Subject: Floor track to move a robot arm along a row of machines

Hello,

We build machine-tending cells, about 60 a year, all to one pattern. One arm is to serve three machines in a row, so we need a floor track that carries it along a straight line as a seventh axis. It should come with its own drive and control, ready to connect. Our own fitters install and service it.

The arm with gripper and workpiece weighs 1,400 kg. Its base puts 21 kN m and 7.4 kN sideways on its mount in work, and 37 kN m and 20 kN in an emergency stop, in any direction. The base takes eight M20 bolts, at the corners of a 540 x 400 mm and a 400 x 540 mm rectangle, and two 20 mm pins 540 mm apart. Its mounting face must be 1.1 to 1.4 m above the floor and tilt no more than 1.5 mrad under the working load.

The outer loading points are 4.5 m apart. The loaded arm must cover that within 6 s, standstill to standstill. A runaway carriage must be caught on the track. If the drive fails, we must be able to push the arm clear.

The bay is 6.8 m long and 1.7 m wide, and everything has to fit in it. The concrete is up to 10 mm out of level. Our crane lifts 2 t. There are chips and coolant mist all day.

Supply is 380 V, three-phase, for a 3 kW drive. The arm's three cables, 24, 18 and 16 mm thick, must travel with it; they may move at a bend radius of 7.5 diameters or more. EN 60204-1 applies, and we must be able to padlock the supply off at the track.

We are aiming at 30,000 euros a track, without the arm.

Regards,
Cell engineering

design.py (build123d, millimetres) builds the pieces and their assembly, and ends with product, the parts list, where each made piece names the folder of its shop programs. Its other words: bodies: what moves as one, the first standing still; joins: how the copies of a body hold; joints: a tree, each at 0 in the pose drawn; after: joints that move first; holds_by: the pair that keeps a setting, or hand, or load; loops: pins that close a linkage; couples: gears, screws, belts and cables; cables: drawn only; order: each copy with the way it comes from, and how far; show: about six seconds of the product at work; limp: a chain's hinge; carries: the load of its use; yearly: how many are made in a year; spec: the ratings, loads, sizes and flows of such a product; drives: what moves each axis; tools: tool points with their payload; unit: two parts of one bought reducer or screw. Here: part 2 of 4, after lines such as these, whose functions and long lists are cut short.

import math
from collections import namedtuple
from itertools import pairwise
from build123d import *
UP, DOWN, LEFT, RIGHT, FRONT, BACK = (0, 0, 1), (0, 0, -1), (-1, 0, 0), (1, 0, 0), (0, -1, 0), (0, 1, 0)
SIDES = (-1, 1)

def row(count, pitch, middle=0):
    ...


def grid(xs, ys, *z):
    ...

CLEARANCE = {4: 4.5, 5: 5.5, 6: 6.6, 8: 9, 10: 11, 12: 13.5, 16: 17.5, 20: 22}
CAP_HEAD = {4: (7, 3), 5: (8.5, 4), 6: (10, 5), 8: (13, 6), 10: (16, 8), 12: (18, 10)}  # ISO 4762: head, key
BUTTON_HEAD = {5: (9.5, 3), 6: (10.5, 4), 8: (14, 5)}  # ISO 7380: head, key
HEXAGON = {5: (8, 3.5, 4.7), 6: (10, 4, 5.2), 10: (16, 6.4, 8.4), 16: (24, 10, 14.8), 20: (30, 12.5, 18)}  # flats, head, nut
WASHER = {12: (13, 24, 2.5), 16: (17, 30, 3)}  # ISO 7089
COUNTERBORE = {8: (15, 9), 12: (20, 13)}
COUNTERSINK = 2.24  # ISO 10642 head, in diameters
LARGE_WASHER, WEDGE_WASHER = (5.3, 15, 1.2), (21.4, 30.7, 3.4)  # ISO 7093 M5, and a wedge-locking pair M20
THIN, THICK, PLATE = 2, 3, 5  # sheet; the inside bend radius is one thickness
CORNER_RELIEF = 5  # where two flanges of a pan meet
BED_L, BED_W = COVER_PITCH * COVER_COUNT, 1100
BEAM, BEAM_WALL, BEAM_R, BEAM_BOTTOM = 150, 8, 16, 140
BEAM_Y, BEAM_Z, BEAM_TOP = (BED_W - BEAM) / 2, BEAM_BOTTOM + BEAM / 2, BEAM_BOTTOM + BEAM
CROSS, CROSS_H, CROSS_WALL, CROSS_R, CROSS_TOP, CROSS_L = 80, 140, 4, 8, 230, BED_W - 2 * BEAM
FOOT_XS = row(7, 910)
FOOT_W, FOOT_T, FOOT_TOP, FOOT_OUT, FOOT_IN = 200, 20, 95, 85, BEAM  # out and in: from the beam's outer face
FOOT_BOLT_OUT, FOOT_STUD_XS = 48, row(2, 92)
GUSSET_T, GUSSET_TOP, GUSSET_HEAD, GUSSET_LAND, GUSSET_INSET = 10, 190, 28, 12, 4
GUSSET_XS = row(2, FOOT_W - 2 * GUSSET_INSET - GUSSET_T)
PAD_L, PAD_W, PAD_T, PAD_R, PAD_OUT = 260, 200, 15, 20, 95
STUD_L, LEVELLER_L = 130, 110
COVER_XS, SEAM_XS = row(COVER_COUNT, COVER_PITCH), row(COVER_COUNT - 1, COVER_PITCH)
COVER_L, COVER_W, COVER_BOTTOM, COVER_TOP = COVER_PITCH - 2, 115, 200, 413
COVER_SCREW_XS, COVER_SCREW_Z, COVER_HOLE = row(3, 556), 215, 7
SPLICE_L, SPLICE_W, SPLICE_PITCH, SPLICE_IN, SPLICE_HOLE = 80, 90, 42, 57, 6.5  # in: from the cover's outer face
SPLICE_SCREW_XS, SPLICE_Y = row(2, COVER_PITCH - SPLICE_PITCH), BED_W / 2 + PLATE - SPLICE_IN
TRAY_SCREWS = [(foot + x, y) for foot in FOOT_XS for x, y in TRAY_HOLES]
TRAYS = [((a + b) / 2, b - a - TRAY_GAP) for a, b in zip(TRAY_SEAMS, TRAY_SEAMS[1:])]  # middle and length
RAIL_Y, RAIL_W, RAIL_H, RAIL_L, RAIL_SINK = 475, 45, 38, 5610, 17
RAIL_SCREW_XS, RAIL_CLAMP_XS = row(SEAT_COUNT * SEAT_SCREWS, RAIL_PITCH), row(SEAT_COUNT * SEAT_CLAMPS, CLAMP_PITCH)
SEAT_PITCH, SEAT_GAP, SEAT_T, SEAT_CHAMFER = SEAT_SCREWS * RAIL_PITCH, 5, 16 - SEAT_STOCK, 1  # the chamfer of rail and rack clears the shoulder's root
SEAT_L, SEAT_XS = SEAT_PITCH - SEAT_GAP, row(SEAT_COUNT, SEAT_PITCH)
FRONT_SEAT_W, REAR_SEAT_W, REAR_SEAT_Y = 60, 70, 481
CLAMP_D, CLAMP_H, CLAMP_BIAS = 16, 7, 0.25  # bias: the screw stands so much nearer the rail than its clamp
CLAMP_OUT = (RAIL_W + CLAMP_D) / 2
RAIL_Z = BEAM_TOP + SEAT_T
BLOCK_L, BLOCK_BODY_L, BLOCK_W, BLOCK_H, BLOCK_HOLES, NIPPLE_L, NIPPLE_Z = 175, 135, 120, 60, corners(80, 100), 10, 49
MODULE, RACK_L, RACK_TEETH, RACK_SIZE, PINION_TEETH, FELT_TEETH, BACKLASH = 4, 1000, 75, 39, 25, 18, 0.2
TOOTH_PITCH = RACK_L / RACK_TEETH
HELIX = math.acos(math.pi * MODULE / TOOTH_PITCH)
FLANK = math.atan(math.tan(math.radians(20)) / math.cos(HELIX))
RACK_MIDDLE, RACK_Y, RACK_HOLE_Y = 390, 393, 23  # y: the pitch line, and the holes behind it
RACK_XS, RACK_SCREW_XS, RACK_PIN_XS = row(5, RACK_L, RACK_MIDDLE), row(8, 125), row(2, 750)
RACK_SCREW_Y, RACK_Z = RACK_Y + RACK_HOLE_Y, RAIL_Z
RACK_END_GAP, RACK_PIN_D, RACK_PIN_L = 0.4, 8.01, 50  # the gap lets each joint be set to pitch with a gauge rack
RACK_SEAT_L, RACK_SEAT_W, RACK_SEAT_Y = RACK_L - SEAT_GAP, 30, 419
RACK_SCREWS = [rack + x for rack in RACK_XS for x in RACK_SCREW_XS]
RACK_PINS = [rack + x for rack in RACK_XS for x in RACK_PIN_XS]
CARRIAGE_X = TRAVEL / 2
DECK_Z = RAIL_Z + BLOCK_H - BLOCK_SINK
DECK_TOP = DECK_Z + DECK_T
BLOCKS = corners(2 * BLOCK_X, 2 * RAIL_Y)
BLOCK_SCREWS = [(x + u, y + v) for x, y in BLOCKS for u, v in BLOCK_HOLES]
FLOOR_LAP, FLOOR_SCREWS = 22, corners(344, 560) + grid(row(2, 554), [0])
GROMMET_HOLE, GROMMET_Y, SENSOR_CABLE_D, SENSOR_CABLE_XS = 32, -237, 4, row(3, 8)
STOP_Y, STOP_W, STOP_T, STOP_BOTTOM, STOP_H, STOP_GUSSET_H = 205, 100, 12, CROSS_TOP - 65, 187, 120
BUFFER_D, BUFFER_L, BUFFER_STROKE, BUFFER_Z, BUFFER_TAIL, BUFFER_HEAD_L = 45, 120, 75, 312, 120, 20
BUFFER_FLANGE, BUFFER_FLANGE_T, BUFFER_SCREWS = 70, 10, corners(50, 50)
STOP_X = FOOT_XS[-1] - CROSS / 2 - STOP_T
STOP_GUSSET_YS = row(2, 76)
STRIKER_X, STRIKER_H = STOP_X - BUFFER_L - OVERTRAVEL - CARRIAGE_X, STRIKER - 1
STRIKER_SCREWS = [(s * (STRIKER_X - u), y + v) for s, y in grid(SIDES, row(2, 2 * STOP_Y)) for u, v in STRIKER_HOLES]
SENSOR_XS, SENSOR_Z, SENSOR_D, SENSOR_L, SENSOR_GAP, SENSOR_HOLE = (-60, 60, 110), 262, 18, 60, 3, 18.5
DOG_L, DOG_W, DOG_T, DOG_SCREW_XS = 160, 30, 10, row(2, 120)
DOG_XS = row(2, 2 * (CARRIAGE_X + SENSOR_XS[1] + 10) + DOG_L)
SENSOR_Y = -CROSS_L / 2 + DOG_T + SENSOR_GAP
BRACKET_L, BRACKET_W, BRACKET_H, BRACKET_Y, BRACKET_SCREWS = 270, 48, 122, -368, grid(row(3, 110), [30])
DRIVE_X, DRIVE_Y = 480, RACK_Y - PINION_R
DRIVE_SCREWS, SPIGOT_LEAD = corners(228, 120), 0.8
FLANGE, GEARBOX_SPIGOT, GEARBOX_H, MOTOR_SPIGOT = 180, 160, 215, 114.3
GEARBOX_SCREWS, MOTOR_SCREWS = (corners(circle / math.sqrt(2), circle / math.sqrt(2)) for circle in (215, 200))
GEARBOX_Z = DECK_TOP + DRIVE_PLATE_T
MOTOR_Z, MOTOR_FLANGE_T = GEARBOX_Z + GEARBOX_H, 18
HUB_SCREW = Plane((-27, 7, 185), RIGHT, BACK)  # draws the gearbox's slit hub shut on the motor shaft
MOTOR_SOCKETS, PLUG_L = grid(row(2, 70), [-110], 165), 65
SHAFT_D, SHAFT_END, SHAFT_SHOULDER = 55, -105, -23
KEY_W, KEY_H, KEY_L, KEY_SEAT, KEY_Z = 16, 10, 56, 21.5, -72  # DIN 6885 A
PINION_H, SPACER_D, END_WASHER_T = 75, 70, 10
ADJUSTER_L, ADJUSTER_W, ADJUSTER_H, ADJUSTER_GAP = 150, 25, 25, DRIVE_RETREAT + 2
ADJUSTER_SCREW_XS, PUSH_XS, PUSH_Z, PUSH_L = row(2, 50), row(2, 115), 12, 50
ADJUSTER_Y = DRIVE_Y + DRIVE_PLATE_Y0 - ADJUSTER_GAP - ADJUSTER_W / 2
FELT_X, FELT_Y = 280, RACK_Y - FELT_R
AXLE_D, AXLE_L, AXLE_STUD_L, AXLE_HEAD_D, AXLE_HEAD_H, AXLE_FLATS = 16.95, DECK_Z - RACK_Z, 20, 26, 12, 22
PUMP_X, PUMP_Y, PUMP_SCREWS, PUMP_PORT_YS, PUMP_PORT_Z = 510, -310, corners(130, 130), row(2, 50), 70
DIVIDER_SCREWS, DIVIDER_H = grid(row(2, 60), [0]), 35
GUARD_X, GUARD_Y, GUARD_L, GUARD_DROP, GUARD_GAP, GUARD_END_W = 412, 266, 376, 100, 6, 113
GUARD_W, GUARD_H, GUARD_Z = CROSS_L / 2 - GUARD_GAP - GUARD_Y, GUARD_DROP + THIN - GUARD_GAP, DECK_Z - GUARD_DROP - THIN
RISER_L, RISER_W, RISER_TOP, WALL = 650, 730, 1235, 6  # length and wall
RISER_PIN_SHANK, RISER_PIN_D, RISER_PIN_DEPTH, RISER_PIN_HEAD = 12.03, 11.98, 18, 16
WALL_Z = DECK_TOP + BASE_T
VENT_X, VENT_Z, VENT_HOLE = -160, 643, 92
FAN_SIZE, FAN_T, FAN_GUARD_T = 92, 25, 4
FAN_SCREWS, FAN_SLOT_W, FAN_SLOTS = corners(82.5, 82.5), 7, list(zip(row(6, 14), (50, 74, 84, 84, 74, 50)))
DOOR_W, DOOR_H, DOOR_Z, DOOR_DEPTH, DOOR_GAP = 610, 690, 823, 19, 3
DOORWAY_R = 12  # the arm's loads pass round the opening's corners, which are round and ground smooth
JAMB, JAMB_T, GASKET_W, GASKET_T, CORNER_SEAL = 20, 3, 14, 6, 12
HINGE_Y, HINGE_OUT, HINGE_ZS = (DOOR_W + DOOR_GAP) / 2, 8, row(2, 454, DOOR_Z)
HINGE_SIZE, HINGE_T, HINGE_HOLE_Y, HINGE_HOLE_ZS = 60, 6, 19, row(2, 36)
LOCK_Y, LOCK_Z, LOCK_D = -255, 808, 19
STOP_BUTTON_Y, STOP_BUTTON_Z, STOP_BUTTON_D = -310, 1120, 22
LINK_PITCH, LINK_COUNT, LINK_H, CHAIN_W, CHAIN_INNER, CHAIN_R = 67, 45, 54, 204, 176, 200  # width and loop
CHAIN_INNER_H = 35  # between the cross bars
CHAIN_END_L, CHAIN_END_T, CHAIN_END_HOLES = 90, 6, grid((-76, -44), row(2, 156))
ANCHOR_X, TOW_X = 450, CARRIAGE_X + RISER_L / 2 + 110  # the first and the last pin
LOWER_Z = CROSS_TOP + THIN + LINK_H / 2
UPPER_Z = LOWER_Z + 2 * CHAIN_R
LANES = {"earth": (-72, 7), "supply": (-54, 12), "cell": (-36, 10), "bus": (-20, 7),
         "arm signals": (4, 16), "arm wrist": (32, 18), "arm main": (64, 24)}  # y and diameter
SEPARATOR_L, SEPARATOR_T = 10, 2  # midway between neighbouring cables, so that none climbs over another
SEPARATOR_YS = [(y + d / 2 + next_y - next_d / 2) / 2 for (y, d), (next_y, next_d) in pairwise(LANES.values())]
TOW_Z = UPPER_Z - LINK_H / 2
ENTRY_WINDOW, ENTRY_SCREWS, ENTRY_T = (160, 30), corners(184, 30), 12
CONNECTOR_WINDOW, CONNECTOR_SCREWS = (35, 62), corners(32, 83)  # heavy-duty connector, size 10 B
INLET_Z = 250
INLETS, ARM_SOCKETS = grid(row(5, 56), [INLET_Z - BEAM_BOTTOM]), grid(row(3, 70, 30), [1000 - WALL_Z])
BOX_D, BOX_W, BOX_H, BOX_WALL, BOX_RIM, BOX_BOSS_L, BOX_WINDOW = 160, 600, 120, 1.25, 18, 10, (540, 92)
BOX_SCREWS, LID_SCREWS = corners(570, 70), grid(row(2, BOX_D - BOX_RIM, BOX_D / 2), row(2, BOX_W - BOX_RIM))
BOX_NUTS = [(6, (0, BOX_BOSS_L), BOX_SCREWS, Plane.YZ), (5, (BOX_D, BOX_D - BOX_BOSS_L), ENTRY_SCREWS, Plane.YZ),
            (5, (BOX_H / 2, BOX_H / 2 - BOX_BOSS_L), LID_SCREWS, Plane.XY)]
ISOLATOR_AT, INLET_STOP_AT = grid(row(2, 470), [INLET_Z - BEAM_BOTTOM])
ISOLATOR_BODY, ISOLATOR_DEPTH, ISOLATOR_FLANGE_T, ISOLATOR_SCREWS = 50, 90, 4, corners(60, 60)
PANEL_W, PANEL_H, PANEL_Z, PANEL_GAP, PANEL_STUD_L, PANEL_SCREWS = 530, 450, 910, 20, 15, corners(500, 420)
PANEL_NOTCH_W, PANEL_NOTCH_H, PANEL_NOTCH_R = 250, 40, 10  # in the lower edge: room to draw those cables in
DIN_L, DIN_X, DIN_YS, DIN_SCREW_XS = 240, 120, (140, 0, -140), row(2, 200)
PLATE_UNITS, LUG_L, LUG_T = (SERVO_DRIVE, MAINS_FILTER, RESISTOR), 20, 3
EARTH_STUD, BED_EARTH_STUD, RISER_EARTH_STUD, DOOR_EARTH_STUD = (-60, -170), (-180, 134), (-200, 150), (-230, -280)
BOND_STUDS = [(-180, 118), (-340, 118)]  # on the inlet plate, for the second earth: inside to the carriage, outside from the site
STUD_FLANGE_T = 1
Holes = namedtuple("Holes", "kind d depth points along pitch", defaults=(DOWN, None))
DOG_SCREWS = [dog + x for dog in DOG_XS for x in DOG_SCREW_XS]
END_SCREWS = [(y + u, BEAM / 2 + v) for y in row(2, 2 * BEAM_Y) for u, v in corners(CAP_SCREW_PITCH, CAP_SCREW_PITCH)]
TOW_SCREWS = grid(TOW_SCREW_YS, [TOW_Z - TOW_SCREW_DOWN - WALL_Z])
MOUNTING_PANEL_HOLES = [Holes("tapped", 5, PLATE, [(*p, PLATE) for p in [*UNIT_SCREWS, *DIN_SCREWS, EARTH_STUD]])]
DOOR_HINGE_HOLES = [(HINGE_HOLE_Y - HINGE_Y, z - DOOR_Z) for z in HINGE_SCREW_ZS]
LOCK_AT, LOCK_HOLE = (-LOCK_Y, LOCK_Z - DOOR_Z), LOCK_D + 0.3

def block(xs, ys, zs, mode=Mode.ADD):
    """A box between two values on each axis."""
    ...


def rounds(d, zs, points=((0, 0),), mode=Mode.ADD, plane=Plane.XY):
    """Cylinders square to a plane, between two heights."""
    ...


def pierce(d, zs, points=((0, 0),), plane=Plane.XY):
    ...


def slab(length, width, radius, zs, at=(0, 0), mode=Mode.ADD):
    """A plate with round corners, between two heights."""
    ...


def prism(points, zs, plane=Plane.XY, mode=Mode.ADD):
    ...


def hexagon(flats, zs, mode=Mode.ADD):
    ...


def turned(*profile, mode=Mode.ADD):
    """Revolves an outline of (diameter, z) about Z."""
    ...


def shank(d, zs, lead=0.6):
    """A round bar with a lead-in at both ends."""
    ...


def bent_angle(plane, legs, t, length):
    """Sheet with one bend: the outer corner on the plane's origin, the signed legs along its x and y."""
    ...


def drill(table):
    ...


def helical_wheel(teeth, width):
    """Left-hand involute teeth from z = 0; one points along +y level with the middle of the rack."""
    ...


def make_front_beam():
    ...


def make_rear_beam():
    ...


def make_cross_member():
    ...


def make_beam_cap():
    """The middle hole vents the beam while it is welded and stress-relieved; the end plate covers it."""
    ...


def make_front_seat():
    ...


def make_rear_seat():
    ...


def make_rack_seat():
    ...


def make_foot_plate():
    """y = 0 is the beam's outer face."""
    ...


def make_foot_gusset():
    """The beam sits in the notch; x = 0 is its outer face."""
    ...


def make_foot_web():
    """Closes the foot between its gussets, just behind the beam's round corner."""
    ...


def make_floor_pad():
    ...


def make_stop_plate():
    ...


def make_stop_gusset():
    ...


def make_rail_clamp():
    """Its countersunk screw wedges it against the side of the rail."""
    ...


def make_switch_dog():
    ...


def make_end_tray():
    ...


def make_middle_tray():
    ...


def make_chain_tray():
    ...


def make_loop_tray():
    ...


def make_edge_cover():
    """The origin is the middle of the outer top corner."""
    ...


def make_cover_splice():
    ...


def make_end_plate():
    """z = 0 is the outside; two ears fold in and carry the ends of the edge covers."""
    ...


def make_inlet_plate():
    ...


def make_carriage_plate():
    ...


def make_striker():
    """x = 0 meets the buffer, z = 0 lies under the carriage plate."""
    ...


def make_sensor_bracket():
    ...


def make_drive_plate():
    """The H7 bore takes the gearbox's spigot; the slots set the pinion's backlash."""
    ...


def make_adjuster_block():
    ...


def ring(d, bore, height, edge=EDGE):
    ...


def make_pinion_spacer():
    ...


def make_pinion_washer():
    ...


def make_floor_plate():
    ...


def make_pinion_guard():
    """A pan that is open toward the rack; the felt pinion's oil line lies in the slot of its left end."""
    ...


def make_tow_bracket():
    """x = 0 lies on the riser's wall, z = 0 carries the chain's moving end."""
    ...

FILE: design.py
def make_door():
    """A pan with its face on z = 0 and four flanges, which press into the gasket."""
    with BuildPart() as door:
        for turn, across, along in ((0, DOOR_W, DOOR_H), (90, DOOR_H, DOOR_W), (180, DOOR_W, DOOR_H), (270, DOOR_H, DOOR_W)):
            edge = Plane(Rot(0, 0, turn) * Pos(across / 2, 0, 0) * Plane.XZ.location)
            bent_angle(edge, (-across / 2, -DOOR_DEPTH), THIN, along - 2 * CORNER_RELIEF)
        pierce(CLEARANCE[5], (-THIN, 0), DOOR_HINGE_HOLES)
        pierce(LOCK_HOLE, (-THIN, 0), [LOCK_AT])
    return door.part


def make_mounting_panel():
    with BuildPart() as panel:
        slab(PANEL_W, PANEL_H, 5, (0, PLATE))
        slab(PANEL_NOTCH_W, 2 * PANEL_NOTCH_H, PANEL_NOTCH_R, (0, PLATE), (0, -PANEL_H / 2), Mode.SUBTRACT)
        pierce(CLEARANCE[6], (0, PLATE), PANEL_SCREWS)
        drill(MOUNTING_PANEL_HOLES)
    return panel.part


# ---------------------------------------------------------------- Bought: guides, rack and buffers
def rail_outline(play=0.0, headroom=0.0):
    side = RAIL_W / 2
    half = [(side - SEAT_CHAMFER, 0), (side, SEAT_CHAMFER), (side, 12), (16, 18), (16, 23), (side, 29), (side, 33), (18, RAIL_H), (14, RAIL_H + headroom)]
    return [(y + play, z) for y, z in half] + [(-y - play, z) for y, z in reversed(half)]


def make_rail():
    with BuildPart() as rail:
        prism(rail_outline(), row(2, RAIL_L), Plane.YZ)
        with Locations(*grid(RAIL_SCREW_XS, [0], RAIL_H)):
            CounterBoreHole(7, 10, RAIL_SINK, RAIL_H)
    return rail.part


def make_rail_strip():
    with BuildPart() as strip:
        block(row(2, RAIL_L), row(2, 26), (0, 0.3))
    return strip.part


def make_guide_block():
    """Flanged roller block with end caps, wipers and a lubricant fitting toward +x; z = 0 is the rail's foot."""
    with BuildPart() as runner:
        block(row(2, BLOCK_BODY_L), row(2, BLOCK_W), (42, BLOCK_H))
        block(row(2, BLOCK_BODY_L), row(2, 86), (9.5, 42))
        block(row(2, BLOCK_L - 8), row(2, 84), (10, BLOCK_H - 1))
        block(row(2, BLOCK_L), row(2, 78), (10, BLOCK_H - 4))
        rounds(9, (0, BLOCK_L / 2 + NIPPLE_L), [(0, NIPPLE_Z)], plane=Plane.YZ)
        prism(rail_outline(0.04, 0.6), row(2, BLOCK_L), Plane.YZ, Mode.SUBTRACT)
        pierce(12, (42, BLOCK_H), BLOCK_HOLES)
    return runner.part


def make_rack():
    """Right-hand helical teeth toward -y, the pitch line on y = 0; the ends follow the helix."""
    lean, slope = RACK_SIZE * math.tan(HELIX), math.tan(FLANK)
    root, back, end = 1.25 * MODULE, RACK_SIZE - MODULE, (RACK_L - RACK_END_GAP) / 2
    flanks = ((-1, root), (-1, -MODULE), (1, -MODULE), (1, root))
    teeth = [(x + side * (TOOTH_PITCH / 4 + y * slope), y) for x in row(RACK_TEETH, TOOTH_PITCH) for side, y in flanks]
    with BuildPart() as rack:
        with BuildSketch(), Locations((-lean / 2, 0)):
            Polygon((-end, back), (-end, root), *teeth, (end, root), (end, back), align=None)
        extrude(amount=RACK_SIZE / math.cos(HELIX), dir=(math.sin(HELIX), 0, math.cos(HELIX)))
        chamfer(rack.faces().sort_by(Axis.Y)[-1].edges().sort_by(Axis.Z)[0], SEAT_CHAMFER)
        drill([Holes("counterbored", 8, RACK_SIZE, grid(RACK_SCREW_XS, [RACK_HOLE_Y], RACK_SIZE))])
        pierce(8, (0, RACK_SIZE), grid(RACK_PIN_XS, [RACK_HOLE_Y]))
    return rack.part


def make_pinion():
    with BuildPart() as pinion:
        helical_wheel(PINION_TEETH, RACK_SIZE + 1)
        rounds(85, (RACK_SIZE + 1, PINION_H))
        pierce(SHAFT_D, (0, PINION_H))
        block((0, KEY_SEAT + KEY_H + 0.3), row(2, KEY_W), (0, PINION_H), Mode.SUBTRACT)
    return pinion.part


def make_felt_pinion():
    with BuildPart() as felt:
        helical_wheel(FELT_TEETH, RACK_SIZE)
        rounds(26, (RACK_SIZE, AXLE_L - 0.3))
        pierce(17, (0, AXLE_L))
    return felt.part


def make_buffer():
    """Hydraulic cylinder with a square flange, whose back is z = 0; its nose is the dead stop."""
    nose = BUFFER_L - BUFFER_HEAD_L - BUFFER_STROKE
    with BuildPart() as buffer:
        shank(BUFFER_D, (-BUFFER_TAIL, nose), 1.5)
        slab(BUFFER_FLANGE, BUFFER_FLANGE, 6, (0, BUFFER_FLANGE_T))
        pierce(14, (-BUFFER_STROKE, nose))
        pierce(CLEARANCE[8], (0, BUFFER_FLANGE_T), BUFFER_SCREWS)
    return buffer.part


def make_buffer_rod():
    with BuildPart() as rod:
        rounds(14, (0, BUFFER_L - BUFFER_HEAD_L))
        shank(38, (BUFFER_L - BUFFER_HEAD_L, BUFFER_L), 2)
    return rod.part


# ---------------------------------------------------------------- Bought: gearbox and motor; z = 0 is each one's mounting face
def make_gearbox_housing():
    with BuildPart() as housing:
        shank(GEARBOX_SPIGOT - 0.03, (-18, 2), 1)
        slab(FLANGE, FLANGE, 12, (0, 24))
        rounds(172, (24, 130))
        slab(FLANGE, FLANGE, 16, (130, GEARBOX_H))
        turned((0, -18), (70.2, -18), (70.2, -8), (125, -8), (125, 56), (150, 56), (150, 122), (40.1, 122), (40.1, 130),
               (84, 130), (84, GEARBOX_H - 5), (MOTOR_SPIGOT, GEARBOX_H - 5), (MOTOR_SPIGOT, GEARBOX_H), (0, GEARBOX_H), mode=Mode.SUBTRACT)
        pierce(12, (0, 24), GEARBOX_SCREWS)
        pierce(12, (GEARBOX_H - 28, GEARBOX_H), MOTOR_SCREWS)
        pierce(16, (0, FLANGE), plane=HUB_SCREW)
    return housing.part


def key_body(mode=Mode.ADD):
    with BuildSketch(Plane.YZ.offset(KEY_SEAT)) as outline, Locations((0, KEY_Z)):
        SlotOverall(KEY_L, KEY_W, rotation=90)
    extrude(outline.sketch, KEY_H, mode=mode)


def make_gearbox_output():
    """Planet carrier and output shaft in one."""
    with BuildPart() as output:
        turned((0, SHAFT_END), (SHAFT_D - 2, SHAFT_END), (SHAFT_D, SHAFT_END + 1), (SHAFT_D, SHAFT_SHOULDER), (70, SHAFT_SHOULDER),
               (70, 56), (84, 56), (84, 60), (140, 60), (140, 118), (17, 118), (17, 74), (0, 74))
        pierce(20, (SHAFT_END, SHAFT_END + 42))
        key_body(Mode.SUBTRACT)
    return output.part


def make_pinion_key():
    with BuildPart() as key:
        key_body()
    return key.part


def make_gearbox_input():
    """Sun shaft with the keyed clamping hub for the motor's shaft."""
    with BuildPart() as sun:
        turned((0, 76), (15, 76), (15, 120), (40, 120), (40, 130.1), (76, 130.1), (76, 200), (35, 200), (35, 134), (0, 134))
        block((0, 20.8), row(2, 10), (134, 200), Mode.SUBTRACT)
        block((-40, 0), row(2, 2), (160, 200), Mode.SUBTRACT)
        pierce(14, (0, 40), plane=HUB_SCREW)
        pierce(CLEARANCE[8], (-7, 0), plane=HUB_SCREW)
        pierce(8, (-24, 0), plane=HUB_SCREW)
    return sun.part


def make_output_bearing():
    return ring(125, 70, 26, 1.5)


def make_motor_housing():
    with BuildPart() as housing:
        rounds(MOTOR_SPIGOT - 0.03, (-3.2, 0))
        slab(FLANGE, FLANGE, 16, (0, MOTOR_FLANGE_T))
        with BuildSketch(Plane.XY.offset(MOTOR_FLANGE_T)):
            RegularPolygon(87, 8, major_radius=False, rotation=22.5)
        extrude(amount=210 - MOTOR_FLANGE_T)
        slab(110, 48, 6, (165, 203), (0, -104))
        rounds(23, (150, 165), [socket[:2] for socket in MOTOR_SOCKETS])
        turned((0, -4), (40.4, -4), (40.4, 5), (80, 5), (80, 25), (160, 25), (160, 185), (80, 185), (80, 205), (42, 205), (42, 210), (0, 210),
               mode=Mode.SUBTRACT)
        pierce(CLEARANCE[12], (0, MOTOR_FLANGE_T), MOTOR_SCREWS)
    return housing.part


def make_motor_cap():
    with BuildPart() as cap:
        turned((150, 0), (150, 52), (142, 56), (100, 56), (100, 90), (92, 94), (0, 94), (0, 90), (92, 90), (92, 52), (142, 52), (142, 0))
    return cap.part


def make_motor_stator():
    with BuildPart() as stator:
        turned((106, 0), (148, 0), (148, 20), (160, 20), (160, 130), (148, 130), (148, 150), (106, 150), (106, 130), (98, 130), (98, 20), (106, 20))
    return stator.part


def make_motor_rotor():
    with BuildPart() as rotor:
        turned((0, -79), (33, -79), (35, -78), (35, -4), (40, -4), (40, 23), (50, 23), (50, 50), (96, 50), (96, 160), (50, 160), (50, 187),
               (40, 187), (40, 208), (30, 208), (30, 254), (10, 254), (10, 280), (0, 280))
        block((0, 20.5), row(2, 10), (-74, -18))
    return rotor.part


def make_motor_bearing():
    return ring(80, 40, 18, 1)


def make_motor_brake():
    return ring(130, 30.4, 46, 1)


def make_motor_encoder():
    return ring(58, 10.2, 30, 1)


def make_motor_plug():
    with BuildPart() as plug:
        turned((23, 0), (28, 0), (28, -22), (25, -22), (25, -52), (20, -PLUG_L), (0, -PLUG_L), (0, -16), (23, -16))
    return plug.part


# ---------------------------------------------------------------- Bought: lubrication and sensors
def make_pump():
    with BuildPart() as pump:
        slab(156, 156, 12, (0, 10))
        slab(104, 104, 20, (10, 110))
        rounds(130, (110, 130))
        rounds(16, (-70, 0), grid(PUMP_PORT_YS, [PUMP_PORT_Z]), plane=Plane.YZ)
        pierce(CLEARANCE[8], (0, 10), PUMP_SCREWS)
    return pump.part


def make_pump_reservoir():
    with BuildPart() as reservoir:
        turned((124, 0), (124, 160), (130, 160), (130, 172), (60, 180), (0, 180), (0, 170), (118, 164), (118, 0))
    return reservoir.part


def make_divider():
    with BuildPart() as divider:
        slab(80, 60, 3, (0, DIVIDER_H))
        rounds(8, row(2, 84), grid(row(3, 10), [20]), plane=Plane.XZ)
        rounds(14, (0, 54), [(0, 20)], plane=Plane.YZ)
        pierce(CLEARANCE[5], (0, DIVIDER_H), DIVIDER_SCREWS)
    return divider.part


def make_oil_elbow():
    with BuildPart() as elbow:
        rounds(6, (0, 6))
        hexagon(10, (-18, 0))
        rounds(9, (-16, 0), [(0, -12)], plane=Plane.YZ)
    return elbow.part


def make_grommet():
    lip = GROMMET_HOLE + 4
    with BuildPart() as grommet:
        turned((0, -2), (lip, -2), (lip, 0), (GROMMET_HOLE, 0), (GROMMET_HOLE, THIN), (lip, THIN), (lip, THIN + 2), (0, THIN + 2))
        pierce(SENSOR_CABLE_D, (-2, THIN + 2), grid(SENSOR_CABLE_XS, [0]))
    return grommet.part


def make_sensor():
    with BuildPart() as sensor:
        shank(SENSOR_D, (0, SENSOR_L))
    return sensor.part


# ---------------------------------------------------------------- Bought: cable chain
def chain_sides(xs, eye=None, pin=None):
    """Both side bands over xs, with an outer cheek and its eye at one x, and an inner cheek and its pin at another."""
    inner, outer = CHAIN_INNER / 2, CHAIN_W / 2
    middle = (inner + outer) / 2
    for s in SIDES:
        block(xs, (-s * inner, -s * outer), row(2, LINK_H))
        if eye is not None:
            pierce(LINK_H + 1, (s * inner, s * (middle + 0.1)), [(eye, 0)], Plane.XZ)
            rounds(LINK_H - 0.4, (s * (middle + 0.1), s * outer), [(eye, 0)], plane=Plane.XZ)
            pierce(20.2, (s * inner, s * outer), [(eye, 0)], Plane.XZ)
        if pin is not None:
            pierce(LINK_H + 1, (s * (middle - 0.1), s * outer), [(pin, 0)], Plane.XZ)
            rounds(LINK_H - 0.4, (s * inner, s * (middle - 0.1)), [(pin, 0)], plane=Plane.XZ)
            rounds(20, (s * inner, s * outer), [(pin, 0)], plane=Plane.XZ)


def chain_foot():
    """The screw plate and the cable clamp of an end bracket."""
    plate = (-LINK_H / 2, CHAIN_END_T - LINK_H / 2)
    block((-CHAIN_END_L, -32), row(2, CHAIN_INNER), plate)
    block((-65, -55), row(2, CHAIN_INNER), (plate[1], 18))
    for y, d in LANES.values():
        pierce(d, (-65, -55), [(y, 0)], Plane.YZ)
    pierce(CLEARANCE[6], plate, CHAIN_END_HOLES)


def make_chain_link():
    with BuildPart() as link:
        chain_sides((10, LINK_PITCH - 10), eye=0, pin=LINK_PITCH)
        for s in SIDES:
            block(row(2, 26, LINK_PITCH / 2), row(2, CHAIN_INNER), (s * CHAIN_INNER_H / 2, s * 23))
        for y in SEPARATOR_YS:
            block(row(2, SEPARATOR_L, LINK_PITCH / 2), row(2, SEPARATOR_T, y), row(2, CHAIN_INNER_H))
    return link.part


def make_chain_fixed_end():
    with BuildPart() as end:
        chain_sides((-CHAIN_END_L, -10), pin=0)
        chain_foot()
    return end.part


def make_chain_moving_end():
    with BuildPart() as end:
        chain_sides((-CHAIN_END_L, -10), eye=0)
        chain_foot()
    return end.part


# ---------------------------------------------------------------- Bought: fittings of the riser
def hinge_leaf(side, knuckles):
    """The pin lies on Z, and the leaf's back on x = HINGE_OUT."""
    face = HINGE_OUT - HINGE_T
    with BuildSketch(Plane.YZ.offset(face)) as outline, Locations((side * (HINGE_SIZE / 4 + 3.75), 0)):
        RectangleRounded(HINGE_SIZE / 2 - 7.5, HINGE_SIZE, 4)
    extrude(outline.sketch, HINGE_T)
    for zs in knuckles:
        rounds(14, zs)
        block((face, HINGE_OUT), (0, side * 12), zs)
    drill([Holes("countersunk", 5, HINGE_T, [(face, side * HINGE_HOLE_Y, z) for z in HINGE_HOLE_ZS], RIGHT)])


def make_frame_leaf():
    with BuildPart() as leaf:
        hinge_leaf(1, [(-HINGE_SIZE / 2, -12.1), (12.1, HINGE_SIZE / 2)])
        rounds(5.94, row(2, HINGE_SIZE))
    return leaf.part


def make_door_leaf():
    with BuildPart() as leaf:
        hinge_leaf(-1, [(-12, 12)])
        pierce(6, (-12, 12))
    return leaf.part


def make_lock_housing():
    with BuildPart() as housing:
        slab(28, 70, 8, (0, 5), (0, 20))
        slab(16, 36, 4, (3, 5), (0, 31), Mode.SUBTRACT)
        rounds(LOCK_D, (-22, 0))
        pierce(12, (-22, 0))
        pierce(16, (0, 5))
    return housing.part


def make_lock_barrel():
    back = -WALL - JAMB
    with BuildPart() as barrel:
        turned((0, 6), (15.8, 6), (15.8, 0), (11.94, 0), (11.94, -22.1), (15, -22.1), (15, back), (0, back))
        block(row(2, 8), row(2, 8), (back - 3, back))
        block(row(2, 2), row(2, 9), (1, 6), Mode.SUBTRACT)
        pierce(5, (back - 3, back + 8))
    return barrel.part


def make_lock_cam():
    """The ramps on its edges draw the door onto the gasket."""
    with BuildPart() as cam:
        slab(58, 24, 6, (-3, 0), (19, 0))
        for s in SIDES:
            prism([(s * 4, 0), (s * 12, 0), (s * 12, -2.4)], (20, 48), Plane.YZ, Mode.SUBTRACT)
        block(row(2, 8), row(2, 8), (-3, 0), Mode.SUBTRACT)
    return cam.part


def make_door_gasket():
    width, height = DOOR_W + 2 * DOOR_GAP - 1, DOOR_H + 2 * DOOR_GAP - 1
    with BuildPart() as gasket:
        slab(width, height, DOORWAY_R, (0, GASKET_T))
        slab(width - 2 * GASKET_W, height - 2 * GASKET_W, 3, (0, GASKET_T), mode=Mode.SUBTRACT)
    return gasket.part


def make_corner_seal():
    """Closes the open corner of the door's pan."""
    with BuildPart() as seal:
        block(row(2, CORNER_SEAL), row(2, CORNER_SEAL), (-DOOR_DEPTH, -THIN))
        fillet(seal.edges().group_by(Axis.Z)[-1], THIN)
    return seal.part


def make_vent():
    """A round grille that snaps into the wall; z = 0 lies on the wall's outside."""
    neck = VENT_HOLE - 0.2
    with BuildPart() as vent:
        turned((0, 3), (96, 3), (100, 0), (neck, 0), (neck, -WALL), (neck + 1.2, -WALL), (neck - 1, -WALL - 6), (neck - 3, -WALL - 6), (neck - 3, 0), (0, 0))
        with BuildSketch():
            for y, length in FAN_SLOTS:
                with Locations((0, y)):
                    SlotOverall(length, 4)
        extrude(amount=3, mode=Mode.SUBTRACT)
    return vent.part


def make_vent_mat():
    with BuildPart() as mat:
        rounds(VENT_HOLE - 3.2, (-10, 0))
    return mat.part

def make_fan():
    with BuildPart() as fan:
        slab(FAN_SIZE, FAN_SIZE, 5, (0, FAN_T))
        pierce(88, (0, FAN_T))
        rounds(36, (1, 24))
        block(row(2, 90), row(2, 4), (21, 24))
        with Locations((0, 0, 11)), PolarLocations(28, 7):
            Box(28, 20, 1.5, rotation=(40, 0, 0))
        pierce(CLEARANCE[4], (0, FAN_T), FAN_SCREWS)
    return fan.part


def make_fan_guard():
    with BuildPart() as guard:
        with BuildSketch():
            RectangleRounded(FAN_SIZE, FAN_SIZE, 5)
            for y, length in FAN_SLOTS:
                with Locations((0, y)):
                    SlotOverall(length, FAN_SLOT_W, mode=Mode.SUBTRACT)
        extrude(amount=FAN_GUARD_T)
        pierce(CLEARANCE[4], (0, FAN_GUARD_T), FAN_SCREWS)
    return guard.part


def make_connector():
    """Bulkhead housing with its locking pegs and contact insert; z = 0 lies on the wall's outside."""
    with BuildPart() as connector:
        slab(43, 93, 4, (0, 4))
        slab(43, 72, 5, (4, 28))
        slab(36, 65, 3, (18, 28), mode=Mode.SUBTRACT)
        slab(33, 60, 3, (-20, 25))
        rounds(6, row(2, 51), grid(row(2, 44), [16]), plane=Plane.YZ)
        pierce(4, (15, 25), grid(row(2, 14), row(5, 10)))
        pierce(CLEARANCE[4], (0, 4), CONNECTOR_SCREWS)
    return connector.part


def make_entry_frame():
    with BuildPart() as frame:
        slab(204, 50, 6, (0, ENTRY_T))
        for y, d in LANES.values():
            pierce(d, (0, ENTRY_T), [(y, 0)])
        pierce(CLEARANCE[5], (0, ENTRY_T), ENTRY_SCREWS)
    return frame.part


def make_gland(thread, cable):
    with BuildPart() as gland:
        rounds(thread, (-8, 0))
        hexagon(thread + 4, (0, 5))
        turned((0, 5), (thread + 3, 5), (thread + 3, 20), (cable + 4, 26), (0, 26))
        pierce(cable, (-8, 26))
    return gland.part


def make_stop_button():
    with BuildPart() as button:
        turned((0, -18), (STOP_BUTTON_D, -18), (STOP_BUTTON_D, 0), (30, 0), (30, 12), (20, 12), (20, 18), (40, 18), (40, 27), (28, 32), (0, 33))
    return button.part


def make_stop_contacts():
    with BuildPart() as contacts:
        slab(32, 42, 4, (-45, 0))
        pierce(STOP_BUTTON_D, (-14, 0))
    return contacts.part


# ---------------------------------------------------------------- Bought: fittings of the inlet
def make_terminal_box():
    """Supplied with its cut-outs and weld nuts. x = 0 lies on the inlet plate; the seals there and under the lid are not drawn"""
    top = BOX_H / 2
    with BuildPart() as box:
        slab(BOX_D, BOX_W, 3, (-top, top), (BOX_D / 2, 0))
        slab(BOX_D - 2 * BOX_WALL, BOX_W - 2 * BOX_WALL, 2, row(2, BOX_H - 2 * BOX_WALL), (BOX_D / 2, 0), Mode.SUBTRACT)
        slab(BOX_D - 2 * BOX_RIM, BOX_W - 2 * BOX_RIM, 5, (0, top), (BOX_D / 2, 0), Mode.SUBTRACT)
        for xs, (width, height) in (((0, BOX_WALL), BOX_WINDOW), ((BOX_D - BOX_WALL, BOX_D), ENTRY_WINDOW)):
            block(xs, row(2, width), row(2, height), Mode.SUBTRACT)
        for d, span, points, plane in BOX_NUTS:
            rounds(2 * d, span, points, plane=plane)
            pierce(d, span, points, plane)
    return box.part


def make_terminal_lid():
    with BuildPart() as lid:
        slab(BOX_D, BOX_W, 3, (0, BOX_WALL), (BOX_D / 2, 0))
        pierce(CLEARANCE[5], (0, BOX_WALL), LID_SCREWS)
    return lid.part


def make_isolator():
    """Flush rotary switch with a padlock collar; z = 0 lies on the plate's outside."""
    with BuildPart() as isolator:
        slab(ISOLATOR_BODY, ISOLATOR_BODY, 11, (-ISOLATOR_DEPTH, 0))
        slab(72, 72, 5, (0, ISOLATOR_FLANGE_T))
        turned((50, ISOLATOR_FLANGE_T), (62, ISOLATOR_FLANGE_T), (62, 26), (50, 26))
        pierce(8, row(2, 62), [(0, 18)], Plane.XZ)
        pierce(10, (-20, ISOLATOR_FLANGE_T))
        pierce(CLEARANCE[4], (0, ISOLATOR_FLANGE_T), ISOLATOR_SCREWS)
    return isolator.part


def make_isolator_handle():
    with BuildPart() as handle:
        rounds(9.94, (-20, ISOLATOR_FLANGE_T))
        rounds(49, (ISOLATOR_FLANGE_T, 12))
        slab(14, 46, 5, (12, 42))
        pierce(8, row(2, 14), [(0, 18)], Plane.YZ)
    return handle.part


# ---------------------------------------------------------------- Bought: control gear; z = 0 is the panel's face
def make_panel_spacer():
    """The panel hangs on its outer stud while the nuts go on."""
    with BuildPart() as spacer:
        hexagon(10, (0, PANEL_GAP))
        shank(6, (-WALL, PANEL_GAP + PANEL_STUD_L))
    return spacer.part


def make_spacer(length, stud):
    with BuildPart() as spacer:
        hexagon(10, (0, length))
        rounds(6, (-stud, 0))
        pierce(6, (length - 12, length))
    return spacer.part


def make_din_rail():
    """EN 60715 top-hat rail, 35 x 7.5."""
    half = [(13.5, 0), (13.5, 6.5), (17.5, 6.5), (17.5, 7.5), (12.5, 7.5), (12.5, 1)]
    with BuildPart() as rail:
        prism(half + [(-y, z) for y, z in reversed(half)], row(2, DIN_L), Plane.YZ)
        pierce(CLEARANCE[5], (0, 1), grid(DIN_SCREW_XS, [0]))
    return rail.part


def make_din_unit(unit, poles, lever=False):
    """A case with terminals on both shoulders, and two catches behind the lips of an EN 60715 rail."""
    across, shoulder = row(2, unit.w), unit.depth - 14
    with BuildPart() as case:
        block(across, row(2, unit.h), (7.5, shoulder))
        block(across, row(2, unit.h / 2), (shoulder, unit.depth))
        for s in SIDES:
            prism([(s * y, z) for y, z in ((17.6, 7.5), (17.6, 6.4), (17, 6.4), (17.8, 3), (19, 3), (19, 7.5))], across, Plane.YZ)
        pierce(5, (shoulder - 4, shoulder), grid(row(poles, unit.w / poles), row(2, 0.75 * unit.h)))
        if lever:
            block(row(2, unit.w - 8), (0, 8), (unit.depth, unit.depth + 10))
    return case.part


def make_plate_unit(unit, fins=0):
    """A case on a back plate with two screw lugs, and cooling fins along its sides."""
    with BuildPart() as case:
        slab(unit.w, unit.h + 2 * LUG_L, 4, (0, LUG_T))
        slab(unit.w, unit.h, 3, (LUG_T, unit.depth))
        for s, z in grid(SIDES, [8 + 8 * k for k in range(fins)]):
            block((s * (unit.w / 2 - 8), s * unit.w), row(2, unit.h), (z, z + 4), Mode.SUBTRACT)
        pierce(CLEARANCE[5], (0, LUG_T), grid([0], row(2, unit.h + LUG_L + 2)))
    return case.part


def make_earth_lug(barrel=5):
    with BuildPart() as lug:
        rounds(10, (0, 1))
        block((0, 12), row(2, 5), (0, 1))
        block((9, 20), row(2, barrel), (0, barrel))
        pierce(5.3, (0, 1))
    return lug.part


def make_weld_stud():
    with BuildPart() as stud:
        rounds(6.5, (-STUD_FLANGE_T, 0))
        shank(5, (-STUD_FLANGE_T, 10))
    return stud.part


def make_toothed_washer():
    with BuildPart() as washer:
        with BuildSketch():
            Circle(5)
            Circle(2.65, mode=Mode.SUBTRACT)
            with PolarLocations(5, 8):
                Rectangle(2, 1.4, mode=Mode.SUBTRACT)
        extrude(amount=0.6)
    return washer.part


# ---------------------------------------------------------------- Standard fasteners
def make_cap_screw(d, length):
    head, key = CAP_HEAD[d]
    with BuildPart() as screw:
        turned((0, -length), (d - 1, -length), (d, 0.5 - length), (d, 0), (head, 0), (head, 0.9 * d), (head - 0.2 * d, d), (0, d))
        hexagon(key, (0.45 * d, d), Mode.SUBTRACT)
    return screw.part


def make_button_screw(d, length):
    (head, key), height = BUTTON_HEAD[d], 0.55 * d
    with BuildPart() as screw:
        with BuildSketch(Plane.XZ):
            with BuildLine():
                rim, crown = (head / 2, 0.15 * height), (0.62 * key, height)
                Polyline(crown, (0, height), (0, -length), (d / 2 - 0.5, -length), (d / 2, 0.5 - length), (d / 2, 0), (head / 2, 0), rim)
                RadiusArc(rim, crown, -0.6 * head)
            make_face()
        revolve(axis=Axis.Z)
        hexagon(key, (0.4 * height, height), Mode.SUBTRACT)
    return screw.part


def make_countersunk_screw(d, length):
    head = COUNTERSINK * d
    with BuildPart() as screw:
        turned((0, -length), (d - 1, -length), (d, 0.5 - length), (d, (d - head) / 2), (head, 0), (0, 0))
        hexagon(BUTTON_HEAD[d][1], (-0.44 * d, 0), Mode.SUBTRACT)
    return screw.part


def make_bolt(d, length):
    flats, height, _ = HEXAGON[d]
    with BuildPart() as bolt:
        hexagon(flats, (0, height))
        turned((0, 0), (1.2 * flats, 0), (1.2 * flats, height - 2), (0.96 * flats, height), (0, height), mode=Mode.INTERSECT)
        shank(d, (-length, 1))
    return bolt.part


def make_nut(d, flats=None, height=None):
    flats, height = flats or HEXAGON[d][0], height or HEXAGON[d][2]
    with BuildPart() as nut:
        hexagon(flats, (0, height))
        pierce(d, (0, height))
    return nut.part


def make_lock_nut(d):
    """ISO 7040, with its nylon insert."""
    flats, _, height = HEXAGON[d]
    with BuildPart() as nut:
        add(make_nut(d))
        turned((d, height), (0.94 * flats, height), (0.8 * flats, height + 0.3 * d), (d, height + 0.3 * d))
    return nut.part


def make_washer(bore, outside, t):
    with BuildPart() as washer:
        rounds(outside, (0, t))
        pierce(bore, (0, t))
    return washer.part


def make_pull_dowel(d, length):
    """ISO 8735, with a thread in its top end to draw it by."""
    with BuildPart() as dowel:
        shank(d, (0, length))
        pierce(5, (length - 8, length))
    return dowel.part


def make_locating_pin(relieved=False):
    """An r6 shank below z = 0, and an f7 head with a long lead-in; relieved, the head bears only along x."""
    with BuildPart() as pin:
        turned((0, 0), (RISER_PIN_D, 0), (RISER_PIN_D, RISER_PIN_HEAD - 7), (8, RISER_PIN_HEAD), (0, RISER_PIN_HEAD))
        if relieved:
            prism([(9, 0), (0, 4.5), (-9, 0), (0, -4.5)], (0, RISER_PIN_HEAD), mode=Mode.INTERSECT)
        shank(RISER_PIN_SHANK, (-RISER_PIN_DEPTH, 0))
    return pin.part


def make_stud(d, length, socket=False):
    with BuildPart() as stud:
        shank(d, (-length, 0))
        if socket:
            hexagon(d / 2, (-0.4 * d, 0), Mode.SUBTRACT)
    return stud.part


# ---------------------------------------------------------------- The chain's run
def chain_pins(travel):
    """(x, z) of every pin, from the fixed end along the tray, round the loop and back to the carriage."""

    def on_path(run, loop_x):
        past = run - (loop_x - ANCHOR_X)
        turn = min(max(past / CHAIN_R, 0), math.pi)
        return loop_x + CHAIN_R * math.sin(turn) - abs(past - turn * CHAIN_R), LOWER_Z + CHAIN_R * (1 - math.cos(turn))

    loop_x = (ANCHOR_X + TOW_X + travel + LINK_COUNT * LINK_PITCH - math.pi * CHAIN_R) / 2
    for _ in range(4):
        run, pins = 0, [(ANCHOR_X, LOWER_Z)]
        for _ in range(LINK_COUNT):
            for _ in range(6):
                run += LINK_PITCH - math.dist(pins[-1], on_path(run, loop_x))
            pins.append(on_path(run, loop_x))
        loop_x += (TOW_X + travel - pins[-1][0]) / 2
    return pins


def link_headings(travel):
    pins = chain_pins(travel)
    return [math.degrees(math.atan2(abs(b[1] - a[1]), b[0] - a[0])) for a, b in zip(pins, pins[1:])]


def link_bends(travel):
    """The angle between each link and the next; the last link lies level in the moving end."""
    headings = link_headings(travel)
    return [b - a for a, b in zip(headings, [*headings[1:], 180])]


# ---------------------------------------------------------------- Places
def facing(origin, x_dir, z_dir):
    return Plane(origin, x_dir, z_dir).location


HALF_TURNS = (Rot(0, 0, 0), Rot(0, 0, 180))  # the front side or right end, then the opposite one
FLIP = Rot(180, 0, 0)
FEET = [turn * Pos(x, -BED_W / 2, 0) for turn in HALF_TURNS for x in FOOT_XS]
STUDS = [foot * Pos(x, -FOOT_BOLT_OUT, 0) for foot in FEET for x in FOOT_STUD_XS]
RAILS = [turn * Pos(0, -RAIL_Y, RAIL_Z) for turn in HALF_TURNS]
CLAMPS = [RAILS[1] * Pos(x, -CLAMP_OUT, 0) for x in RAIL_CLAMP_XS]
COVERS = [turn * Pos(x, -BED_W / 2 - PLATE, COVER_TOP) for turn in HALF_TURNS for x in COVER_XS]
ENDS = [turn * facing((BED_L / 2, 0, BEAM_BOTTOM), FRONT, LEFT) for turn in HALF_TURNS]
STOPS = [turn * Pos(STOP_X, y, 0) for turn in HALF_TURNS for y in row(2, 2 * STOP_Y)]
BUFFERS = [stop * facing((0, 0, BUFFER_Z), FRONT, LEFT) for stop in STOPS]
BOX, ISOLATOR = Pos(PLATE - BED_L / 2, 0, INLET_Z), ENDS[1] * Pos(*ISOLATOR_AT) * FLIP
LINKS = [Pos(x, 0, z) * Rot(0, -heading, 0) for (x, z), heading in zip(chain_pins(0), link_headings(0))]
CHAIN_ENDS = [Pos(ANCHOR_X, 0, LOWER_Z), Pos(TOW_X, 0, UPPER_Z)]
CARRIAGE = Pos(CARRIAGE_X, 0, 0)
DECK = CARRIAGE * Pos(0, 0, DECK_TOP)
DRIVE, FELT = CARRIAGE * Pos(DRIVE_X, DRIVE_Y, 0), CARRIAGE * Pos(FELT_X, FELT_Y, RACK_Z)
GEARBOX, MOTOR = DRIVE * Pos(0, 0, GEARBOX_Z), DRIVE * Pos(0, 0, MOTOR_Z)
ADJUSTER, PUMP = DECK * Pos(DRIVE_X, ADJUSTER_Y, 0), DECK * Pos(PUMP_X, PUMP_Y, 0)
DOOR_WALL = CARRIAGE * facing((WALL - RISER_L / 2, 0, WALL_Z), FRONT, LEFT)
CHAIN_WALL = CARRIAGE * facing((RISER_L / 2 - WALL, 0, WALL_Z), BACK, RIGHT)
FRONT_WALL = CARRIAGE * facing((0, WALL - RISER_W / 2, WALL_Z), RIGHT, FRONT)
REAR_WALL = CARRIAGE * facing((0, RISER_W / 2 - WALL, WALL_Z), LEFT, BACK)
DOOR = DOOR_WALL * Pos(0, DOOR_Z - WALL_Z, WALL)
DOOR_FRAME, LOCK = DOOR * Pos(0, 0, -WALL - JAMB), DOOR * Pos(*LOCK_AT)
HINGES = [CARRIAGE * Pos(-RISER_L / 2 - HINGE_OUT, HINGE_Y, z) for z in HINGE_ZS]
STOP_BUTTONS = [CHAIN_WALL * Pos(STOP_BUTTON_Y, STOP_BUTTON_Z - WALL_Z, WALL), ENDS[1] * Pos(*INLET_STOP_AT) * FLIP]
ENTRIES = [CHAIN_WALL * Pos(0, UPPER_Z - WALL_Z, WALL), BOX * facing((BOX_D, 0, 0), BACK, RIGHT)]
PANEL = CARRIAGE * facing((RISER_L / 2 - WALL - PANEL_GAP - PLATE, 0, PANEL_Z), FRONT, LEFT)
EARTHS = [PANEL * Pos(*EARTH_STUD), ENDS[1] * Pos(*BED_EARTH_STUD, PLATE), REAR_WALL * Pos(*RISER_EARTH_STUD) * FLIP * Rot(0, 0, -90),
          DOOR * Pos(*DOOR_EARTH_STUD, -THIN - STUD_FLANGE_T) * FLIP * HALF_TURNS[1]]
BONDS = [ENDS[1] * Pos(*BOND_STUDS[0], PLATE) * Rot(0, 0, -90), ENDS[1] * Pos(*BOND_STUDS[1]) * FLIP * Rot(0, 0, 90)]
GUARD = CARRIAGE * Pos(GUARD_X, GUARD_Y, GUARD_Z)
COVER_SCREWS = [cover * facing((x, 0, COVER_SCREW_Z - COVER_TOP), RIGHT, FRONT) for cover in COVERS for x in COVER_SCREW_XS]
CONNECTORS = [ENDS[1] * Pos(*p) * FLIP for p in INLETS[:-1]] + [REAR_WALL * Pos(*p, WALL) for p in ARM_SOCKETS[1:]]
POWER_CONNECTORS = [ENDS[1] * Pos(*INLETS[-1]) * FLIP, REAR_WALL * Pos(*ARM_SOCKETS[0], WALL)]


def placed(piece, places):
    return [place * piece for place in places]


def spread(place, points, z=0):
    return [place * Pos(x, y, z) for x, y in points]


if __name__ == "__main__":
    assembly = Compound(children=[
        Pos(0, -BEAM_Y, BEAM_Z) * make_front_beam(),  # Front beam-1
        Pos(0, BEAM_Y, BEAM_Z) * make_rear_beam(),  # Rear beam-1
        *placed(make_cross_member(), [Pos(x, 0, CROSS_TOP - CROSS_H / 2) * Rot(0, 0, 90) for x in FOOT_XS]),  # Cross member
        *placed(make_beam_cap(), [end * Pos(y, BEAM / 2, PLATE) for end in ENDS for y in row(2, 2 * BEAM_Y)]),  # Beam cap
        *placed(make_front_seat(), [Pos(x, -RAIL_Y, BEAM_TOP) for x in SEAT_XS]),  # Front seat
        *placed(make_rear_seat(), [Pos(x, REAR_SEAT_Y, BEAM_TOP) for x in SEAT_XS]),  # Rear seat
        *placed(make_rack_seat(), [Pos(x, RACK_SEAT_Y, BEAM_TOP) for x in RACK_XS]),  # Rack seat
        *placed(make_foot_plate(), [foot * Pos(0, 0, FOOT_TOP - FOOT_T) for foot in FEET]),  # Foot plate
        *placed(make_foot_gusset(), [foot * facing((x - GUSSET_T / 2, 0, FOOT_TOP), BACK, RIGHT) for foot in FEET for x in GUSSET_XS]),  # Foot gusset
        *placed(make_foot_web(), [foot * facing((0, BEAM_R + GUSSET_T, FOOT_TOP), RIGHT, FRONT) for foot in FEET]),  # Foot web
        *placed(make_stop_plate(), [stop * facing((0, 0, STOP_BOTTOM), BACK, RIGHT) for stop in STOPS]),  # Stop plate
        *placed(make_stop_gusset(), [stop * facing((STOP_T, y + GUSSET_T / 2, CROSS_TOP), RIGHT, FRONT) for stop in STOPS for y in STOP_GUSSET_YS]),  # Stop gusset
        *placed(make_buffer(), BUFFERS),  # Buffer
        *placed(make_buffer_rod(), BUFFERS),  # Buffer rod
        *placed(make_cap_screw(8, 20), [buffer * Pos(*p, BUFFER_FLANGE_T) for buffer in BUFFERS for p in BUFFER_SCREWS]),  # Buffer screw
        *placed(make_floor_pad(), [foot * Pos(0, -PAD_OUT, 0) for foot in FEET]),  # Floor pad
        *placed(make_stud(16, STUD_L), [stud * Pos(0, 0, STUD_L + 0.5) for stud in STUDS]),  # Foot stud
        *placed(make_washer(*WASHER[16]), [stud * Pos(0, 0, FOOT_TOP) for stud in STUDS]),  # Foot washer
        *placed(make_nut(16), [stud * Pos(0, 0, FOOT_TOP + WASHER[16][2]) for stud in STUDS]),  # Foot nut
        *placed(make_nut(16), [stud * Pos(0, 0, FOOT_TOP - FOOT_T) * FLIP for stud in STUDS]),  # Support nut
        *placed(make_bolt(16, LEVELLER_L), [foot * Pos(0, -FOOT_BOLT_OUT, PAD_T + LEVELLER_L) for foot in FEET]),  # Levelling bolt
        *placed(make_nut(16), [foot * Pos(0, -FOOT_BOLT_OUT, FOOT_TOP) for foot in FEET]),  # Levelling nut

        *placed(make_rail(), RAILS),  # Rail
        *placed(make_cap_screw(12, 45), [rail * Pos(x, 0, RAIL_H - RAIL_SINK) for rail in RAILS for x in RAIL_SCREW_XS]),  # Rail screw
        *placed(make_rail_strip(), [rail * Pos(0, 0, RAIL_H) for rail in RAILS]),  # Rail strip
        *placed(make_rail_clamp(), CLAMPS),  # Rail clamp
        *placed(make_countersunk_screw(6, 16), [clamp * Pos(0, CLAMP_BIAS, CLAMP_H + CLAMP_BIAS) for clamp in CLAMPS]),  # Clamp screw
        *placed(make_rack(), [Pos(x, RACK_Y, RACK_Z) for x in RACK_XS]),  # Rack
        *placed(make_cap_screw(8, 50), [Pos(x, RACK_SCREW_Y, RACK_Z + RACK_SIZE - COUNTERBORE[8][1]) for x in RACK_SCREWS]),  # Rack screw
        *placed(make_pull_dowel(RACK_PIN_D, RACK_PIN_L), [Pos(x, RACK_SCREW_Y, BEAM_TOP) for x in RACK_PINS]),  # Rack pin
        *placed(make_switch_dog(), [facing((x, -CROSS_L / 2, SENSOR_Z), RIGHT, BACK) for x in DOG_XS]),  # Switch dog
        *placed(make_countersunk_screw(5, 16), [facing((x, DOG_T - CROSS_L / 2, SENSOR_Z), RIGHT, BACK) for x in DOG_SCREWS]),  # Dog screw

        Pos(TRAYS[0][0], 0, CROSS_TOP) * make_end_tray(),  # End tray-1
        Pos(TRAYS[1][0], 0, CROSS_TOP) * make_middle_tray(),  # Middle tray-1
        Pos(TRAYS[2][0], 0, CROSS_TOP) * make_chain_tray(),  # Chain tray-1
        Pos(TRAYS[3][0], 0, CROSS_TOP) * make_loop_tray(),  # Loop tray-1
        *placed(make_button_screw(5, 8), [Pos(*p, CROSS_TOP + THIN) for p in TRAY_SCREWS]),  # Tray screw
        ENDS[0] * make_end_plate(),  # End plate-1
        ENDS[1] * make_inlet_plate(),  # Inlet plate-1
        *placed(make_button_screw(8, 16), [end * Pos(*p) * FLIP for end in ENDS for p in END_SCREWS]),  # End screw
        *placed(make_edge_cover(), COVERS),  # Edge cover
        *placed(make_washer(*LARGE_WASHER), COVER_SCREWS),  # Cover washer
        *placed(make_button_screw(5, 16), [place * Pos(0, 0, LARGE_WASHER[2]) for place in COVER_SCREWS]),  # Cover screw
        *placed(make_cover_splice(), [turn * Pos(x, -SPLICE_Y, COVER_TOP - 2 * PLATE) for turn in HALF_TURNS for x in SEAM_XS]),  # Cover splice
        *placed(make_button_screw(5, 10), [cover * Pos(x, SPLICE_IN, 0) for cover in COVERS for x in SPLICE_SCREW_XS]),  # Splice screw
        *placed(make_connector(), CONNECTORS),  # Connector
        *placed(make_connector(), POWER_CONNECTORS),  # Power connector
        *placed(make_cap_screw(4, 10), [place * Pos(*p, 4) for place in CONNECTORS + POWER_CONNECTORS for p in CONNECTOR_SCREWS]),  # Connector screw
        BOX * make_terminal_box(),  # Terminal box-1
        *placed(make_button_screw(6, 16), [BOX * facing((-PLATE, *p), BACK, LEFT) for p in BOX_SCREWS]),  # Box screw
        BOX * Pos(0, 0, BOX_H / 2) * make_terminal_lid(),  # Terminal lid-1
        *placed(make_button_screw(5, 10), spread(BOX, LID_SCREWS, BOX_H / 2 + BOX_WALL)),  # Lid screw
        ISOLATOR * make_isolator(),  # Isolator-1
        ISOLATOR * make_isolator_handle(),  # Isolator handle-1
        *placed(make_cap_screw(4, 10), spread(ISOLATOR, ISOLATOR_SCREWS, ISOLATOR_FLANGE_T)),  # Isolator screw

        CHAIN_ENDS[0] * make_chain_fixed_end(),  # Chain fixed end-1
        *placed(make_chain_link(), LINKS),  # Chain link
        CHAIN_ENDS[1] * make_chain_moving_end(),  # Chain moving end-1
        *placed(make_cap_screw(6, 20), [end * Pos(*p, CHAIN_END_T - LINK_H / 2) for end in CHAIN_ENDS for p in CHAIN_END_HOLES]),  # Chain screw
        *placed(make_lock_nut(6), [end * Pos(*p, -LINK_H / 2 - t) * FLIP for end, t in zip(CHAIN_ENDS, (THIN, THICK)) for p in CHAIN_END_HOLES]),  # Chain nut
        CARRIAGE * Pos(RISER_L / 2, 0, TOW_Z) * make_tow_bracket(),  # Tow bracket-1
        *placed(make_button_screw(6, 10), spread(CHAIN_WALL, TOW_SCREWS, WALL + THICK)),  # Tow screw

        *placed(make_guide_block(), [CARRIAGE * Pos(x, y, RAIL_Z) * HALF_TURNS[x > 0] for x, y in BLOCKS]),  # Guide block
        CARRIAGE * Pos(0, 0, DECK_Z) * make_carriage_plate(),  # Carriage plate-1
        *placed(make_cap_screw(12, 25), spread(DECK, BLOCK_SCREWS, -COUNTERBORE[12][1])),  # Block screw
        *placed(make_striker(), [CARRIAGE * turn * Pos(-STRIKER_X, y, DECK_Z) for turn in HALF_TURNS for y in row(2, 2 * STOP_Y)]),  # Striker
        *placed(make_cap_screw(12, 30), spread(DECK, STRIKER_SCREWS, -COUNTERBORE[12][1])),  # Striker screw
        CARRIAGE * Pos(0, BRACKET_Y, DECK_Z) * make_sensor_bracket(),  # Sensor bracket-1
        *placed(make_cap_screw(6, 12), [CARRIAGE * Pos(x, BRACKET_Y + y, DECK_Z - THICK) * FLIP for x, y in BRACKET_SCREWS]),  # Bracket screw
        *placed(make_sensor(), [CARRIAGE * facing((x, SENSOR_Y, SENSOR_Z), RIGHT, BACK) for x in SENSOR_XS]),  # Sensor
        *placed(make_nut(SENSOR_D, 24, 4), [CARRIAGE * facing((x, BRACKET_Y + y, SENSOR_Z), RIGHT, BACK) for y in (-4, THICK) for x in SENSOR_XS]),  # Sensor nut
        DECK * make_floor_plate(),  # Floor plate-1
        *placed(make_cap_screw(6, 12), spread(DECK, FLOOR_SCREWS, THIN)),  # Floor screw
        DECK * Pos(0, GROMMET_Y) * make_grommet(),  # Grommet-1

        DRIVE * Pos(0, 0, DECK_TOP) * make_drive_plate(),  # Drive plate-1
        *placed(make_washer(*WASHER[12]), spread(GEARBOX, DRIVE_SCREWS)),  # Drive washer
        *placed(make_cap_screw(12, 45), spread(GEARBOX, DRIVE_SCREWS, WASHER[12][2])),  # Drive screw
        ADJUSTER * make_adjuster_block(),  # Adjuster block-1
        *placed(make_cap_screw(10, 45), spread(ADJUSTER, grid(ADJUSTER_SCREW_XS, [0]), ADJUSTER_H)),  # Adjuster screw
        *placed(make_bolt(10, PUSH_L), [ADJUSTER * facing((x, ADJUSTER_W / 2 + ADJUSTER_GAP - PUSH_L, PUSH_Z), RIGHT, FRONT) for x in PUSH_XS]),  # Push screw
        *placed(make_nut(10), [ADJUSTER * facing((x, -ADJUSTER_W / 2, PUSH_Z), RIGHT, FRONT) for x in PUSH_XS]),  # Push nut
        GEARBOX * make_gearbox_housing(),  # Gearbox housing-1
        GEARBOX * make_gearbox_output(),  # Gearbox output-1
        GEARBOX * make_gearbox_input(),  # Gearbox input-1
        *placed(make_output_bearing(), [GEARBOX * Pos(0, 0, z) for z in (-8, 30)]),  # Output bearing
        GEARBOX * HUB_SCREW.location * make_cap_screw(8, 20),  # Hub screw-1
        *placed(make_cap_screw(12, 45), [DRIVE * Pos(*p, DECK_TOP) * FLIP for p in GEARBOX_SCREWS]),  # Gearbox screw
        GEARBOX * make_pinion_key(),  # Pinion key-1
        DRIVE * Pos(0, 0, RACK_Z + PINION_H) * make_pinion_spacer(),  # Pinion spacer-1
        DRIVE * Pos(0, 0, RACK_Z) * make_pinion(),  # Pinion-1
        DRIVE * Pos(0, 0, RACK_Z - END_WASHER_T) * make_pinion_washer(),  # Pinion washer-1
        DRIVE * Pos(0, 0, RACK_Z - END_WASHER_T) * FLIP * make_washer(*WEDGE_WASHER),  # Wedge washer-1
        DRIVE * Pos(0, 0, RACK_Z - END_WASHER_T - WEDGE_WASHER[2]) * FLIP * make_bolt(20, 50),  # Pinion bolt-1
        GUARD * make_pinion_guard(),  # Pinion guard-1
